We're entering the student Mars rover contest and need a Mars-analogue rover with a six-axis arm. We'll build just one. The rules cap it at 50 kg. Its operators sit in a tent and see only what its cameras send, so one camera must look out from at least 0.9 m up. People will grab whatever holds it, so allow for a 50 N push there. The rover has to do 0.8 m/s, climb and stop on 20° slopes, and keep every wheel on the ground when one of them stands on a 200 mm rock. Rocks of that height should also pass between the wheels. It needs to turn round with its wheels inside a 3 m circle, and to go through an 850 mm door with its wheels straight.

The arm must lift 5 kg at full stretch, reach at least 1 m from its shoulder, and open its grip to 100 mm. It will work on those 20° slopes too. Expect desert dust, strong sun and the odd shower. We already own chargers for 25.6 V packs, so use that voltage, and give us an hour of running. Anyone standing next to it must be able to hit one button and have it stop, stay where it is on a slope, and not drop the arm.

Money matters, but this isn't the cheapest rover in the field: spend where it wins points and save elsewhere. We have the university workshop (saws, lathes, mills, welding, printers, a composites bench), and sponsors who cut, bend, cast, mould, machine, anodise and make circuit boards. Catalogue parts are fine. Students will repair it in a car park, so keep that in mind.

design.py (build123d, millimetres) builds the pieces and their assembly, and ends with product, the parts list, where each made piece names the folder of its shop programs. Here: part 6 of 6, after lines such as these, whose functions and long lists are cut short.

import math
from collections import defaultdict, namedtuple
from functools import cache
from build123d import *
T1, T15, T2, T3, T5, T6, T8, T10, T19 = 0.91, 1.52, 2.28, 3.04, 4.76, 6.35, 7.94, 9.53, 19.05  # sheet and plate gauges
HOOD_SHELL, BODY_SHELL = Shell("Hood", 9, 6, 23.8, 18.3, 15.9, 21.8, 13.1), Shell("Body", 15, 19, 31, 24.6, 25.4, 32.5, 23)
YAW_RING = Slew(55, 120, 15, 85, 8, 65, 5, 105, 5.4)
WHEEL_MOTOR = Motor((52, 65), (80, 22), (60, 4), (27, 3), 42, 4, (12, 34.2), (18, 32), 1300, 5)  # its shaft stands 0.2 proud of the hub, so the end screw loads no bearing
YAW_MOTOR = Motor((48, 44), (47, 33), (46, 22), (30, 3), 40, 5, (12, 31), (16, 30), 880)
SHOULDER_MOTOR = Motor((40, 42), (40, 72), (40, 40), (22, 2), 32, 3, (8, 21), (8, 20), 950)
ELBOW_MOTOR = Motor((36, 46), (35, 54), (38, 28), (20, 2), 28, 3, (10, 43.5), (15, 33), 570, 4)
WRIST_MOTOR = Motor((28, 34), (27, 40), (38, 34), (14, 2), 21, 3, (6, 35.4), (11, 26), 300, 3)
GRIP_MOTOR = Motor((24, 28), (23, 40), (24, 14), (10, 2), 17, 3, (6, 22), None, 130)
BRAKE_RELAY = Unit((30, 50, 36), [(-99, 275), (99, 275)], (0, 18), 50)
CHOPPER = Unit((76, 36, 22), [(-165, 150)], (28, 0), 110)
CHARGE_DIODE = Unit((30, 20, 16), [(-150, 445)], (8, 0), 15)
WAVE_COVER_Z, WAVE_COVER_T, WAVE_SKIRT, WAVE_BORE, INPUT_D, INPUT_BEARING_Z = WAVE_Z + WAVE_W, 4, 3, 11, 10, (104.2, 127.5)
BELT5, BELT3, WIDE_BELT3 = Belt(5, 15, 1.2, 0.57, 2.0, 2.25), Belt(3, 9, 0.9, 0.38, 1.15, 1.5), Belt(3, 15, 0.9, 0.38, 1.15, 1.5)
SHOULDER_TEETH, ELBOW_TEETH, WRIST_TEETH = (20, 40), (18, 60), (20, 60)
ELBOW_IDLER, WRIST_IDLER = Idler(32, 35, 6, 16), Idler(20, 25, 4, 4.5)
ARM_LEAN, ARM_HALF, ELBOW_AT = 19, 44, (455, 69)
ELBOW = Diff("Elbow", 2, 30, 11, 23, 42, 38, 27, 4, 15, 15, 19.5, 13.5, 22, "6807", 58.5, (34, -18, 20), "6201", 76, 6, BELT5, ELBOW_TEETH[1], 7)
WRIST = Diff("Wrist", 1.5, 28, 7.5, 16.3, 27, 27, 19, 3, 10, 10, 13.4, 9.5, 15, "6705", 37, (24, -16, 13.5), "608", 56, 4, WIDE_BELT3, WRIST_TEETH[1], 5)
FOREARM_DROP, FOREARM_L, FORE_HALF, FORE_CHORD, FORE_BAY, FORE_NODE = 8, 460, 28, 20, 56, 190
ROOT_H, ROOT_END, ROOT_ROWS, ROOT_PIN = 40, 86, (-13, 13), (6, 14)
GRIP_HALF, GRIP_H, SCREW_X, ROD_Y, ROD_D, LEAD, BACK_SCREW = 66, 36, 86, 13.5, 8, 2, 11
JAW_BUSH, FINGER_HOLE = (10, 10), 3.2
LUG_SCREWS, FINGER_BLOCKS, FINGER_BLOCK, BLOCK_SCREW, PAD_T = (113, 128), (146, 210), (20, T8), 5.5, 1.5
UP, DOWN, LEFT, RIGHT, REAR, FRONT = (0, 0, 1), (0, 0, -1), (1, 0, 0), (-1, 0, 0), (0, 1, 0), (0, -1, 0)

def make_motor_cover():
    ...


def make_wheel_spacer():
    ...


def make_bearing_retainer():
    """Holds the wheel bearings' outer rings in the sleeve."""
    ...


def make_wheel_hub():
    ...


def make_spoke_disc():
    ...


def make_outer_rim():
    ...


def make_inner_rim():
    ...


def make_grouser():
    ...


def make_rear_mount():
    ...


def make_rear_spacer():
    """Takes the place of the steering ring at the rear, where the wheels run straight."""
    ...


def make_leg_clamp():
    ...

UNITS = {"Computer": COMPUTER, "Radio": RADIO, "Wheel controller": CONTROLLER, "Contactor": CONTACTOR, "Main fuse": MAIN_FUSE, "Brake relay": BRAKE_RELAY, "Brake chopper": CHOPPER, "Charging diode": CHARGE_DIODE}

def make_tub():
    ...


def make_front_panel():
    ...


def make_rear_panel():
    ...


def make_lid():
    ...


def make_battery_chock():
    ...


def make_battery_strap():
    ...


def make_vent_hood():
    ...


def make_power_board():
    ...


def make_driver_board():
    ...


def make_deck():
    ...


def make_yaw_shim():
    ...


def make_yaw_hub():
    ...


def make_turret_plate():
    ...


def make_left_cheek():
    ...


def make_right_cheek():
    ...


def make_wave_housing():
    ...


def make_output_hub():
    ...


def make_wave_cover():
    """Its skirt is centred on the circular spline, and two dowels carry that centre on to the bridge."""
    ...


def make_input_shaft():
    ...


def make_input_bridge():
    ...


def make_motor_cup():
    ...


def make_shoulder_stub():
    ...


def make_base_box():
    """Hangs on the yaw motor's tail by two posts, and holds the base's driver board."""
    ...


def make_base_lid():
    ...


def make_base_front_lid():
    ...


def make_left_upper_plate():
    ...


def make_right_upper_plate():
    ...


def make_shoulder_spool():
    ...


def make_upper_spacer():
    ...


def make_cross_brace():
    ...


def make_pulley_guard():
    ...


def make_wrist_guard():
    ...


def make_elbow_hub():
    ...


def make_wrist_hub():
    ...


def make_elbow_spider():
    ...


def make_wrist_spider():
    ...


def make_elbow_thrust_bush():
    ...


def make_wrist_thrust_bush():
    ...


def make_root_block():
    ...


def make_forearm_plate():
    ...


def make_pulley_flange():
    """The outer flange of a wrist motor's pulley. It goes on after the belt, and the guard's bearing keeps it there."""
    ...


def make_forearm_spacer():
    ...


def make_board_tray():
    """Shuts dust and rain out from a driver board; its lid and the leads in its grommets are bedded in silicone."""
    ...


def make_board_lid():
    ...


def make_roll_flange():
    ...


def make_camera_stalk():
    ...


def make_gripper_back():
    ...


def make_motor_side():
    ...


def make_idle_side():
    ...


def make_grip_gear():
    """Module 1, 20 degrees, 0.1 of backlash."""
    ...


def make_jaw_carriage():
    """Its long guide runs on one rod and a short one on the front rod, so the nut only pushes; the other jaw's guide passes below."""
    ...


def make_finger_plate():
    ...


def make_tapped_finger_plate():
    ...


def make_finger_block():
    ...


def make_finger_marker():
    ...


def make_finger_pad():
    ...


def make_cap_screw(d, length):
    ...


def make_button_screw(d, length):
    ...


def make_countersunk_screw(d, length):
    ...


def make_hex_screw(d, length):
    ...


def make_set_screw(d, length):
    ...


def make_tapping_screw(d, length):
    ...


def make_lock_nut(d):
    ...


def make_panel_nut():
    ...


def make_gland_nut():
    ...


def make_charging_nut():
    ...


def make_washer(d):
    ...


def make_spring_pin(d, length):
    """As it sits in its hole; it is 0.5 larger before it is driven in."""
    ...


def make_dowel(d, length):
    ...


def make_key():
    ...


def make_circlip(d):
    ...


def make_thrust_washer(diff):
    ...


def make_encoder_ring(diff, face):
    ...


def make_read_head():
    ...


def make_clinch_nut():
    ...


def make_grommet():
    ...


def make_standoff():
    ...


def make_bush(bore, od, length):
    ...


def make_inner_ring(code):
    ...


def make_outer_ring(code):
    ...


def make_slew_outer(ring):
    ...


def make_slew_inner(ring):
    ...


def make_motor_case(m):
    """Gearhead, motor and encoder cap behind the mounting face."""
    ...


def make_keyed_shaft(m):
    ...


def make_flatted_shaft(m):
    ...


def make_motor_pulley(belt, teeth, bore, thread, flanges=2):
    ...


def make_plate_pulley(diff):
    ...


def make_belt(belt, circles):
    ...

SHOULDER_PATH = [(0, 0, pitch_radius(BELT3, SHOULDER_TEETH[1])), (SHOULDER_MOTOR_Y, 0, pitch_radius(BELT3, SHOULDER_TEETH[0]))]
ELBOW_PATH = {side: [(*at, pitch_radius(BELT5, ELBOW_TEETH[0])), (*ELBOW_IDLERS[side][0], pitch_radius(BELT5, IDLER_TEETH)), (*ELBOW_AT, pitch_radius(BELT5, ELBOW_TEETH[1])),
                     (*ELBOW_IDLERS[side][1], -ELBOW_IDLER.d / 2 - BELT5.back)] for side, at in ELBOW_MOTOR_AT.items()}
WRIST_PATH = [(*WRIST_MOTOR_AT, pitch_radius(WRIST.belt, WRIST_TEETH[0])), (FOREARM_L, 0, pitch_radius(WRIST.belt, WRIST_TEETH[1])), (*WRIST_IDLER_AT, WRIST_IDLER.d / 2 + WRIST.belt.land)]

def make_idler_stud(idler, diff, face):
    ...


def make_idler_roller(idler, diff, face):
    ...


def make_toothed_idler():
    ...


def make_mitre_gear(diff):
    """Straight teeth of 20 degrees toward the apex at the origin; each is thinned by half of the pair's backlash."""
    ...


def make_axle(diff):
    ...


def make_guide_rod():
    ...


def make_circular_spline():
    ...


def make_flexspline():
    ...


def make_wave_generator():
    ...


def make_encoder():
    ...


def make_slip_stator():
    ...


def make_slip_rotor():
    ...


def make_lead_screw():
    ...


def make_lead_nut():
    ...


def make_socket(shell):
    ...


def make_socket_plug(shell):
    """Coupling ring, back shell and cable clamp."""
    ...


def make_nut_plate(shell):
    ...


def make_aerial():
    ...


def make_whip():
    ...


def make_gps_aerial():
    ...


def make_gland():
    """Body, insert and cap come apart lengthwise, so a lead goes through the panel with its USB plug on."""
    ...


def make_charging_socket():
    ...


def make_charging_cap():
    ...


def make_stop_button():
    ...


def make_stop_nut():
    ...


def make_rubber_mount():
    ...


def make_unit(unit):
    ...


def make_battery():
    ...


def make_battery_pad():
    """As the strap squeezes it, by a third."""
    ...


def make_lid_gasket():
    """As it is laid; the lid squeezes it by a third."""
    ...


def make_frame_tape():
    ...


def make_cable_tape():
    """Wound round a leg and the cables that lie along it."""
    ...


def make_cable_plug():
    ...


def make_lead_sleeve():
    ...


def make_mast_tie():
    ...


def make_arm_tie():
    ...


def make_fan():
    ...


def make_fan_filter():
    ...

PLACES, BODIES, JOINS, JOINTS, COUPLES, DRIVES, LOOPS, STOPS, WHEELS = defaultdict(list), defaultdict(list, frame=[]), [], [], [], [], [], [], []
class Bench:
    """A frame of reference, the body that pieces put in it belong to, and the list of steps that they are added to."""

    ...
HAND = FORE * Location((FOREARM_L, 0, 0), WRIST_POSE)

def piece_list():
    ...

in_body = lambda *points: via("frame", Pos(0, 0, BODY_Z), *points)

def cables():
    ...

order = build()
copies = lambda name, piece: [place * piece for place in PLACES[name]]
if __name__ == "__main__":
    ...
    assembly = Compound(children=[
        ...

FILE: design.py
        *copies("Wheel motor shaft", make_keyed_shaft(WHEEL_MOTOR)),  # Wheel motor shaft
        *copies("Motor cover", make_motor_cover()),  # Motor cover
        *copies("Wheel spacer", make_wheel_spacer()),  # Wheel spacer
        *copies("Bearing retainer", make_bearing_retainer()),  # Bearing retainer
        *copies("Wheel hub", make_wheel_hub()),  # Wheel hub
        *copies("Washer M5", make_washer(5)),  # Washer M5
        *copies("Outer rim", make_outer_rim()),  # Outer rim
        *copies("Inner rim", make_inner_rim()),  # Inner rim
        *copies("Grouser", make_grouser()),  # Grouser
        *copies("Spoke disc", make_spoke_disc()),  # Spoke disc
        *copies("Leg clamp", make_leg_clamp()),  # Leg clamp
        *copies("Rear mount", make_rear_mount()),  # Rear mount
        *copies("Rear spacer", make_rear_spacer()),  # Rear spacer
        *copies("Rubber mount", make_rubber_mount()),  # Rubber mount
        *copies("Tub", make_tub()),  # Tub
        *copies("Computer", make_unit(UNITS["Computer"])),  # Computer
        *copies("Radio", make_unit(UNITS["Radio"])),  # Radio
        *copies("Wheel controller", make_unit(UNITS["Wheel controller"])),  # Wheel controller
        *copies("Contactor", make_unit(UNITS["Contactor"])),  # Contactor
        *copies("Main fuse", make_unit(UNITS["Main fuse"])),  # Main fuse
        *copies("Brake relay", make_unit(BRAKE_RELAY)),  # Brake relay
        *copies("Brake chopper", make_unit(CHOPPER)),  # Brake chopper
        *copies("Charging diode", make_unit(CHARGE_DIODE)),  # Charging diode
        *copies("Power board", make_power_board()),  # Power board
        *copies("Driver board", make_driver_board()),  # Driver board
        *copies("Battery", make_battery()),  # Battery
        *copies("Battery chock", make_battery_chock()),  # Battery chock
        *copies("Battery strap", make_battery_strap()),  # Battery strap
        *copies("Battery pad", make_battery_pad()),  # Battery pad
        *copies("Fan", make_fan()),  # Fan
        *copies("Fan filter", make_fan_filter()),  # Fan filter
        *copies("Vent hood", make_vent_hood()),  # Vent hood
        *copies("Front panel", make_front_panel()),  # Front panel
        *copies("Body socket", make_socket(BODY_SHELL)),  # Body socket
        *copies("Body nut plate", make_nut_plate(BODY_SHELL)),  # Body nut plate
        *copies("Body plug", make_socket_plug(BODY_SHELL)),  # Body plug
        *copies("Gland", make_gland()),  # Gland
        *copies("Gland nut", make_gland_nut()),  # Gland nut
        *copies("Charging socket", make_charging_socket()),  # Charging socket
        *copies("Charging nut", make_charging_nut()),  # Charging nut
        *copies("Charging cap", make_charging_cap()),  # Charging cap
        *copies("Panel nut", make_panel_nut()),  # Panel nut
        *copies("Rear panel", make_rear_panel()),  # Rear panel
        *copies("Stop button", make_stop_button()),  # Stop button
        *copies("Stop button nut", make_stop_nut()),  # Stop button nut
        *copies("Lid", make_lid()),  # Lid
        *copies("Lid gasket", make_lid_gasket()),  # Lid gasket
        *copies("Aerial", make_aerial()),  # Aerial
        *copies("Whip aerial", make_whip()),  # Whip aerial
        *copies("GPS aerial", make_gps_aerial()),  # GPS aerial
        *copies("Deck", make_deck()),  # Deck
        *copies("Yaw motor", make_motor_case(YAW_MOTOR)),  # Yaw motor
        *copies("Yaw motor shaft", make_keyed_shaft(YAW_MOTOR)),  # Yaw motor shaft
        *copies("Yaw shim", make_yaw_shim()),  # Yaw shim
        *copies("Yaw ring outer", make_slew_outer(YAW_RING)),  # Yaw ring outer
        *copies("Yaw ring inner", make_slew_inner(YAW_RING)),  # Yaw ring inner
        *copies("Base box", make_base_box()),  # Base box
        *copies("Grommet", make_grommet()),  # Grommet
        *copies("Base lid", make_base_lid()),  # Base lid
        *copies("Base front lid", make_base_front_lid()),  # Base front lid
        *copies("Yaw hub", make_yaw_hub()),  # Yaw hub
        *copies("Turret plate", make_turret_plate()),  # Turret plate
        *copies("Left cheek", make_left_cheek()),  # Left cheek
        *copies("Wave housing", make_wave_housing()),  # Wave housing
        *copies("Bearing 6808 outer ring", make_outer_ring("6808")),  # Bearing 6808 outer ring
        *copies("Bearing 6808 inner ring", make_inner_ring("6808")),  # Bearing 6808 inner ring
        *copies("Output hub", make_output_hub()),  # Output hub
        *copies("Shoulder spool", make_shoulder_spool()),  # Shoulder spool
        *copies("Left upper plate", make_left_upper_plate()),  # Left upper plate
        *copies("Bearing 6807 outer ring", make_outer_ring("6807")),  # Bearing 6807 outer ring
        *copies("Bearing 6807 inner ring", make_inner_ring("6807")),  # Bearing 6807 inner ring
        *copies("Elbow hub", make_elbow_hub()),  # Elbow hub
        *copies("Elbow encoder ring", make_encoder_ring(ELBOW, ARM_HALF + T6)),  # Elbow encoder ring
        *copies("Read head", make_read_head()),  # Read head
        *copies("Elbow thrust bush", make_elbow_thrust_bush()),  # Elbow thrust bush
        *copies("Elbow pulley", make_plate_pulley(ELBOW)),  # Elbow pulley
        *copies("Elbow mitre gear", make_mitre_gear(ELBOW)),  # Elbow mitre gear
        *copies("Spring pin 4x30", make_spring_pin(4, 30)),  # Spring pin 4x30
        *copies("Elbow bush", make_bush(ELBOW.axle, ELBOW.axle + 2, ELBOW.bush)),  # Elbow bush
        *copies("Upper spacer", make_upper_spacer()),  # Upper spacer
        *copies("Cross brace", make_cross_brace()),  # Cross brace
        *copies("Right upper plate", make_right_upper_plate()),  # Right upper plate
        *copies("Shoulder stub", make_shoulder_stub()),  # Shoulder stub
        *copies("Spring pin 4x16", make_spring_pin(4, 16)),  # Spring pin 4x16
        *copies("Root block", make_root_block()),  # Root block
        *copies("Bearing 6201 outer ring", make_outer_ring("6201")),  # Bearing 6201 outer ring
        *copies("Bearing 6201 inner ring", make_inner_ring("6201")),  # Bearing 6201 inner ring
        *copies("Elbow spider", make_elbow_spider()),  # Elbow spider
        *copies("Forearm plate", make_forearm_plate()),  # Forearm plate
        *copies("Spring pin 6x14", make_spring_pin(*ROOT_PIN)),  # Spring pin 6x14
        *copies("Bearing 6705 outer ring", make_outer_ring("6705")),  # Bearing 6705 outer ring
        *copies("Bearing 6705 inner ring", make_inner_ring("6705")),  # Bearing 6705 inner ring
        *copies("Wrist hub", make_wrist_hub()),  # Wrist hub
        *copies("Wrist encoder ring", make_encoder_ring(WRIST, FORE_HALF + T5)),  # Wrist encoder ring
        *copies("Wrist thrust bush", make_wrist_thrust_bush()),  # Wrist thrust bush
        *copies("Wrist pulley", make_plate_pulley(WRIST)),  # Wrist pulley
        *copies("Wrist mitre gear", make_mitre_gear(WRIST)),  # Wrist mitre gear
        *copies("Spring pin 3x20", make_spring_pin(3, 20)),  # Spring pin 3x20
        *copies("Wrist bush", make_bush(WRIST.axle, WRIST.axle + 2, WRIST.bush)),  # Wrist bush
        *copies("Forearm spacer", make_forearm_spacer()),  # Forearm spacer
        *copies("Board tray", make_board_tray()),  # Board tray
        *copies("Board lid", make_board_lid()),  # Board lid
        *copies("Roll flange", make_roll_flange()),  # Roll flange
        *copies("Slip ring stator", make_slip_stator()),  # Slip ring stator
        *copies("Slip ring rotor", make_slip_rotor()),  # Slip ring rotor
        *copies("Spring pin 3x10", make_spring_pin(3, 10)),  # Spring pin 3x10
        *copies("Bearing 608 outer ring", make_outer_ring("608")),  # Bearing 608 outer ring
        *copies("Bearing 608 inner ring", make_inner_ring("608")),  # Bearing 608 inner ring
        *copies("Wrist spider", make_wrist_spider()),  # Wrist spider
        *copies("Washer M4", make_washer(4)),  # Washer M4

        *copies("Gripper back", make_gripper_back()),  # Gripper back
        *copies("Motor side", make_motor_side()),  # Motor side
        *copies("Screw bush", make_bush(6, 9, 6)),  # Screw bush
        *copies("Guide rod", make_guide_rod()),  # Guide rod
        *copies("Lead screw", make_lead_screw()),  # Lead screw
        *copies("Jaw carriage", make_jaw_carriage()),  # Jaw carriage
        *copies("Jaw bush", make_bush(ROD_D, *JAW_BUSH)),  # Jaw bush
        *copies("Lead nut", make_lead_nut()),  # Lead nut
        *copies("Tapped finger plate", make_tapped_finger_plate()),  # Tapped finger plate
        *copies("Finger marker", make_finger_marker()),  # Finger marker
        *copies("Finger block", make_finger_block()),  # Finger block
        *copies("Finger plate", make_finger_plate()),  # Finger plate
        *copies("Finger pad", make_finger_pad()),  # Finger pad
        *copies("Idle side", make_idle_side()),  # Idle side
        *copies("Grip gear", make_grip_gear()),  # Grip gear
        *copies("Grip motor", make_motor_case(GRIP_MOTOR)),  # Grip motor
        *copies("Grip motor shaft", make_flatted_shaft(GRIP_MOTOR)),  # Grip motor shaft
        *copies("Wrist axle", make_axle(WRIST)),  # Wrist axle
        *copies("Wrist thrust washer", make_thrust_washer(WRIST)),  # Wrist thrust washer
        *copies("Circlip 10", make_circlip(WRIST.axle)),  # Circlip 10
        *copies("Wrist motor", make_motor_case(WRIST_MOTOR)),  # Wrist motor
        *copies("Wrist motor shaft", make_keyed_shaft(WRIST_MOTOR)),  # Wrist motor shaft
        *copies("Wrist motor pulley", make_motor_pulley(WRIST.belt, WRIST_TEETH[0], WRIST_MOTOR.shaft[0], WRIST.thread, 1)),  # Wrist motor pulley
        *copies("Pulley flange", make_pulley_flange()),  # Pulley flange
        *copies("Wrist idler stud", make_idler_stud(WRIST_IDLER, WRIST, FORE_HALF + T5)),  # Wrist idler stud
        *copies("Wrist idler roller", make_idler_roller(WRIST_IDLER, WRIST, FORE_HALF + T5)),  # Wrist idler roller
        *copies("Wrist belt", make_belt(WRIST.belt, WRIST_PATH)),  # Wrist belt
        *copies("Wrist guard", make_wrist_guard()),  # Wrist guard
        *copies("Bearing 696 outer ring", make_outer_ring("696")),  # Bearing 696 outer ring
        *copies("Bearing 696 inner ring", make_inner_ring("696")),  # Bearing 696 inner ring
        *copies("Camera stalk", make_camera_stalk()),  # Camera stalk
        *copies("Elbow axle", make_axle(ELBOW)),  # Elbow axle
        *copies("Elbow thrust washer", make_thrust_washer(ELBOW)),  # Elbow thrust washer
        *copies("Circlip 15", make_circlip(ELBOW.axle)),  # Circlip 15
        *copies("Elbow motor", make_motor_case(ELBOW_MOTOR)),  # Elbow motor
        *copies("Elbow motor shaft", make_keyed_shaft(ELBOW_MOTOR)),  # Elbow motor shaft
        *copies("Elbow motor pulley", make_motor_pulley(ELBOW.belt, ELBOW_TEETH[0], ELBOW_MOTOR.shaft[0], ELBOW.thread)),  # Elbow motor pulley
        *copies("Elbow toothed idler stud", make_idler_stud(ELBOW_IDLER, ELBOW, ARM_HALF + T6)),  # Elbow toothed idler stud
        *copies("Elbow toothed idler roller", make_toothed_idler()),  # Elbow toothed idler roller
        *copies("Elbow idler stud", make_idler_stud(ELBOW_IDLER, ELBOW, ARM_HALF + T6)),  # Elbow idler stud
        *copies("Elbow idler roller", make_idler_roller(ELBOW_IDLER, ELBOW, ARM_HALF + T6)),  # Elbow idler roller
        *copies("Left elbow belt", make_belt(BELT5, ELBOW_PATH[1])),  # Left elbow belt
        *copies("Pulley guard", make_pulley_guard()),  # Pulley guard
        *copies("Washer M3", make_washer(3)),  # Washer M3
        *copies("Right elbow belt", make_belt(BELT5, ELBOW_PATH[-1])),  # Right elbow belt
        *copies("Flexspline", make_flexspline()),  # Flexspline
        *copies("Spring pin 3x35", make_spring_pin(3, 35)),  # Spring pin 3x35
        *copies("Right cheek", make_right_cheek()),  # Right cheek
        *copies("Bearing 6803 outer ring", make_outer_ring("6803")),  # Bearing 6803 outer ring
        *copies("Bearing 6803 inner ring", make_inner_ring("6803")),  # Bearing 6803 inner ring
        *copies("Shoulder encoder", make_encoder()),  # Shoulder encoder
        *copies("Circular spline", make_circular_spline()),  # Circular spline
        *copies("Input shaft", make_input_shaft()),  # Input shaft
        *copies("Key", make_key()),  # Key
        *copies("Wave generator", make_wave_generator()),  # Wave generator
        *copies("Wave cover", make_wave_cover()),  # Wave cover
        *copies("Bearing 6801 outer ring", make_outer_ring("6801")),  # Bearing 6801 outer ring
        *copies("Bearing 6801 inner ring", make_inner_ring("6801")),  # Bearing 6801 inner ring
        *copies("Input pulley", make_motor_pulley(BELT3, SHOULDER_TEETH[1], WAVE_BORE, 4)),  # Input pulley
        *copies("Motor cup", make_motor_cup()),  # Motor cup
        *copies("Shoulder motor", make_motor_case(SHOULDER_MOTOR)),  # Shoulder motor
        *copies("Shoulder motor shaft", make_keyed_shaft(SHOULDER_MOTOR)),  # Shoulder motor shaft
        *copies("Shoulder motor pulley", make_motor_pulley(BELT3, SHOULDER_TEETH[0], 8, 3)),  # Shoulder motor pulley
        *copies("Shoulder belt", make_belt(BELT3, SHOULDER_PATH)),  # Shoulder belt
        *copies("Input bridge", make_input_bridge()),  # Input bridge
        *copies("Bearing 6800 outer ring", make_outer_ring("6800")),  # Bearing 6800 outer ring
        *copies("Bearing 6800 inner ring", make_inner_ring("6800")),  # Bearing 6800 inner ring
        *copies("Cable tape", make_cable_tape()),  # Cable tape
        *copies("Frame tape", make_frame_tape()),  # Frame tape
        *copies("Cable plug", make_cable_plug()),  # Cable plug
        *copies("Lead sleeve", make_lead_sleeve()),  # Lead sleeve
        *copies("Mast tie", make_mast_tie()),  # Mast tie
        *copies("Arm tie", make_arm_tie()),  # Arm tie
        *copies("Button screw M3x8", make_button_screw(3, 8)),  # Button screw M3x8
        *copies("Button screw M3x10", make_button_screw(3, 10)),  # Button screw M3x10
        *copies("Button screw M3x12", make_button_screw(3, 12)),  # Button screw M3x12
        *copies("Button screw M3x30", make_button_screw(3, 30)),  # Button screw M3x30
        *copies("Button screw M4x6", make_button_screw(4, 6)),  # Button screw M4x6
        *copies("Button screw M4x8", make_button_screw(4, 8)),  # Button screw M4x8
        *copies("Button screw M4x12", make_button_screw(4, 12)),  # Button screw M4x12
        *copies("Button screw M4x16", make_button_screw(4, 16)),  # Button screw M4x16
        *copies("Button screw M5x8", make_button_screw(5, 8)),  # Button screw M5x8
        *copies("Button screw M5x20", make_button_screw(5, 20)),  # Button screw M5x20
        *copies("Button screw M6x8", make_button_screw(6, 8)),  # Button screw M6x8
        *copies("Cap screw M3x6", make_cap_screw(3, 6)),  # Cap screw M3x6
        *copies("Cap screw M3x10", make_cap_screw(3, 10)),  # Cap screw M3x10
        *copies("Cap screw M3x12", make_cap_screw(3, 12)),  # Cap screw M3x12
        *copies("Cap screw M3x16", make_cap_screw(3, 16)),  # Cap screw M3x16
        *copies("Cap screw M3x25", make_cap_screw(3, 25)),  # Cap screw M3x25
        *copies("Cap screw M3x30", make_cap_screw(3, 30)),  # Cap screw M3x30
        *copies("Cap screw M3x40", make_cap_screw(3, 40)),  # Cap screw M3x40
        *copies("Cap screw M4x10", make_cap_screw(4, 10)),  # Cap screw M4x10
        *copies("Cap screw M4x12", make_cap_screw(4, 12)),  # Cap screw M4x12
        *copies("Cap screw M4x16", make_cap_screw(4, 16)),  # Cap screw M4x16
        *copies("Cap screw M4x25", make_cap_screw(4, 25)),  # Cap screw M4x25
        *copies("Cap screw M4x30", make_cap_screw(4, 30)),  # Cap screw M4x30
        *copies("Cap screw M4x40", make_cap_screw(4, 40)),  # Cap screw M4x40
        *copies("Cap screw M5x10", make_cap_screw(5, 10)),  # Cap screw M5x10
        *copies("Cap screw M5x12", make_cap_screw(5, 12)),  # Cap screw M5x12
        *copies("Cap screw M5x16", make_cap_screw(5, 16)),  # Cap screw M5x16
        *copies("Cap screw M5x20", make_cap_screw(5, 20)),  # Cap screw M5x20
        *copies("Cap screw M5x25", make_cap_screw(5, 25)),  # Cap screw M5x25
        *copies("Cap screw M6x12", make_cap_screw(6, 12)),  # Cap screw M6x12
        *copies("Cap screw M6x16", make_cap_screw(6, 16)),  # Cap screw M6x16
        *copies("Cap screw M6x20", make_cap_screw(6, 20)),  # Cap screw M6x20
        *copies("Cap screw M6x30", make_cap_screw(6, 30)),  # Cap screw M6x30
        *copies("Cap screw M6x40", make_cap_screw(6, 40)),  # Cap screw M6x40
        *copies("Cap screw M8x16", make_cap_screw(8, 16)),  # Cap screw M8x16
        *copies("Cap screw M8x70", make_cap_screw(8, 70)),  # Cap screw M8x70
        *copies("Clinch nut M4", make_clinch_nut()),  # Clinch nut M4
        *copies("Countersunk screw M3x20", make_countersunk_screw(3, 20)),  # Countersunk screw M3x20
        *copies("Countersunk screw M4x16", make_countersunk_screw(4, 16)),  # Countersunk screw M4x16
        *copies("Dowel 4x8", make_dowel(4, 8)),  # Dowel 4x8
        *copies("Dowel 5x20", make_dowel(5, 20)),  # Dowel 5x20
        *copies("Dowel 8x26", make_dowel(8, 26)),  # Dowel 8x26
        *copies("Hex screw M3x12", make_hex_screw(3, 12)),  # Hex screw M3x12
        *copies("Lock nut M3", make_lock_nut(3)),  # Lock nut M3
        *copies("Lock nut M4", make_lock_nut(4)),  # Lock nut M4
        *copies("Lock nut M6", make_lock_nut(6)),  # Lock nut M6
        *copies("Lock nut M8", make_lock_nut(8)),  # Lock nut M8
        *copies("Set screw M3x4", make_set_screw(3, 4)),  # Set screw M3x4
        *copies("Set screw M3x5", make_set_screw(3, 5)),  # Set screw M3x5
        *copies("Set screw M3x6", make_set_screw(3, 6)),  # Set screw M3x6
        *copies("Set screw M4x6", make_set_screw(4, 6)),  # Set screw M4x6
        *copies("Set screw M4x8", make_set_screw(4, 8)),  # Set screw M4x8
        *copies("Set screw M5x6", make_set_screw(5, 6)),  # Set screw M5x6
        *copies("Set screw M6x6", make_set_screw(6, 6)),  # Set screw M6x6
        *copies("Standoff M3x8", make_standoff()),  # Standoff M3x8
        *copies("Tapping screw 2.9x9.5", make_tapping_screw(2.9, 9.5)),  # Tapping screw 2.9x9.5
        *copies("Tapping screw 2.9x13", make_tapping_screw(2.9, 13)),  # Tapping screw 2.9x13
        *copies("Tapping screw 2.9x16", make_tapping_screw(2.9, 16)),  # Tapping screw 2.9x16
    ])
    product = {
        "name": "Mars analogue rover with six-axis arm",
        "yearly": 1,
        "pieces": piece_list(),
        "bodies": BODIES,
        "joins": JOINS,
        "joints": JOINTS,
        "stops": STOPS,
        "loops": LOOPS,
        "couples": COUPLES,
        "drives": DRIVES,
        "rolls": {"along": list(FRONT), "wheels": WHEELS},
        "tools": [{"on": "Finger pad-1", "at": Bench(HAND).point((FINGER_BLOCKS[1], 0, 0)), "payload_kg": 5}],
        "cables": cables(),
        "order": order,
        "tolerances": {"together": [["Turret plate", "Left cheek"], ["Turret plate", "Right cheek"], ["Wave cover", "Input bridge"]]},  # each pair is clamped with its bores in line on a mandrel, and its dowel holes are reamed through both
        "show": [
            {"move": {"roll": 400}, "seconds": 1.5},
            {"move": {"front left steering": 25, "front right steering": 25, "base yaw": 20, "grip": 36}, "seconds": 1},
            {"move": {"shoulder": 70, "elbow": 15, "wrist pitch": -30}, "seconds": 1.5},
            {"move": {"grip": 4}, "seconds": 0.6},
            {"move": {"shoulder": 10, "elbow": 30, "wrist pitch": 0, "base yaw": -25}, "seconds": 1.5},
            {"move": {"forearm roll": 45, "wrist roll": 180, "front left steering": 0, "front right steering": 0}, "seconds": 1.2},
        ],
        "spec": {"grams": 49800, "volts": 25.6, "run_hours": 1},
    }
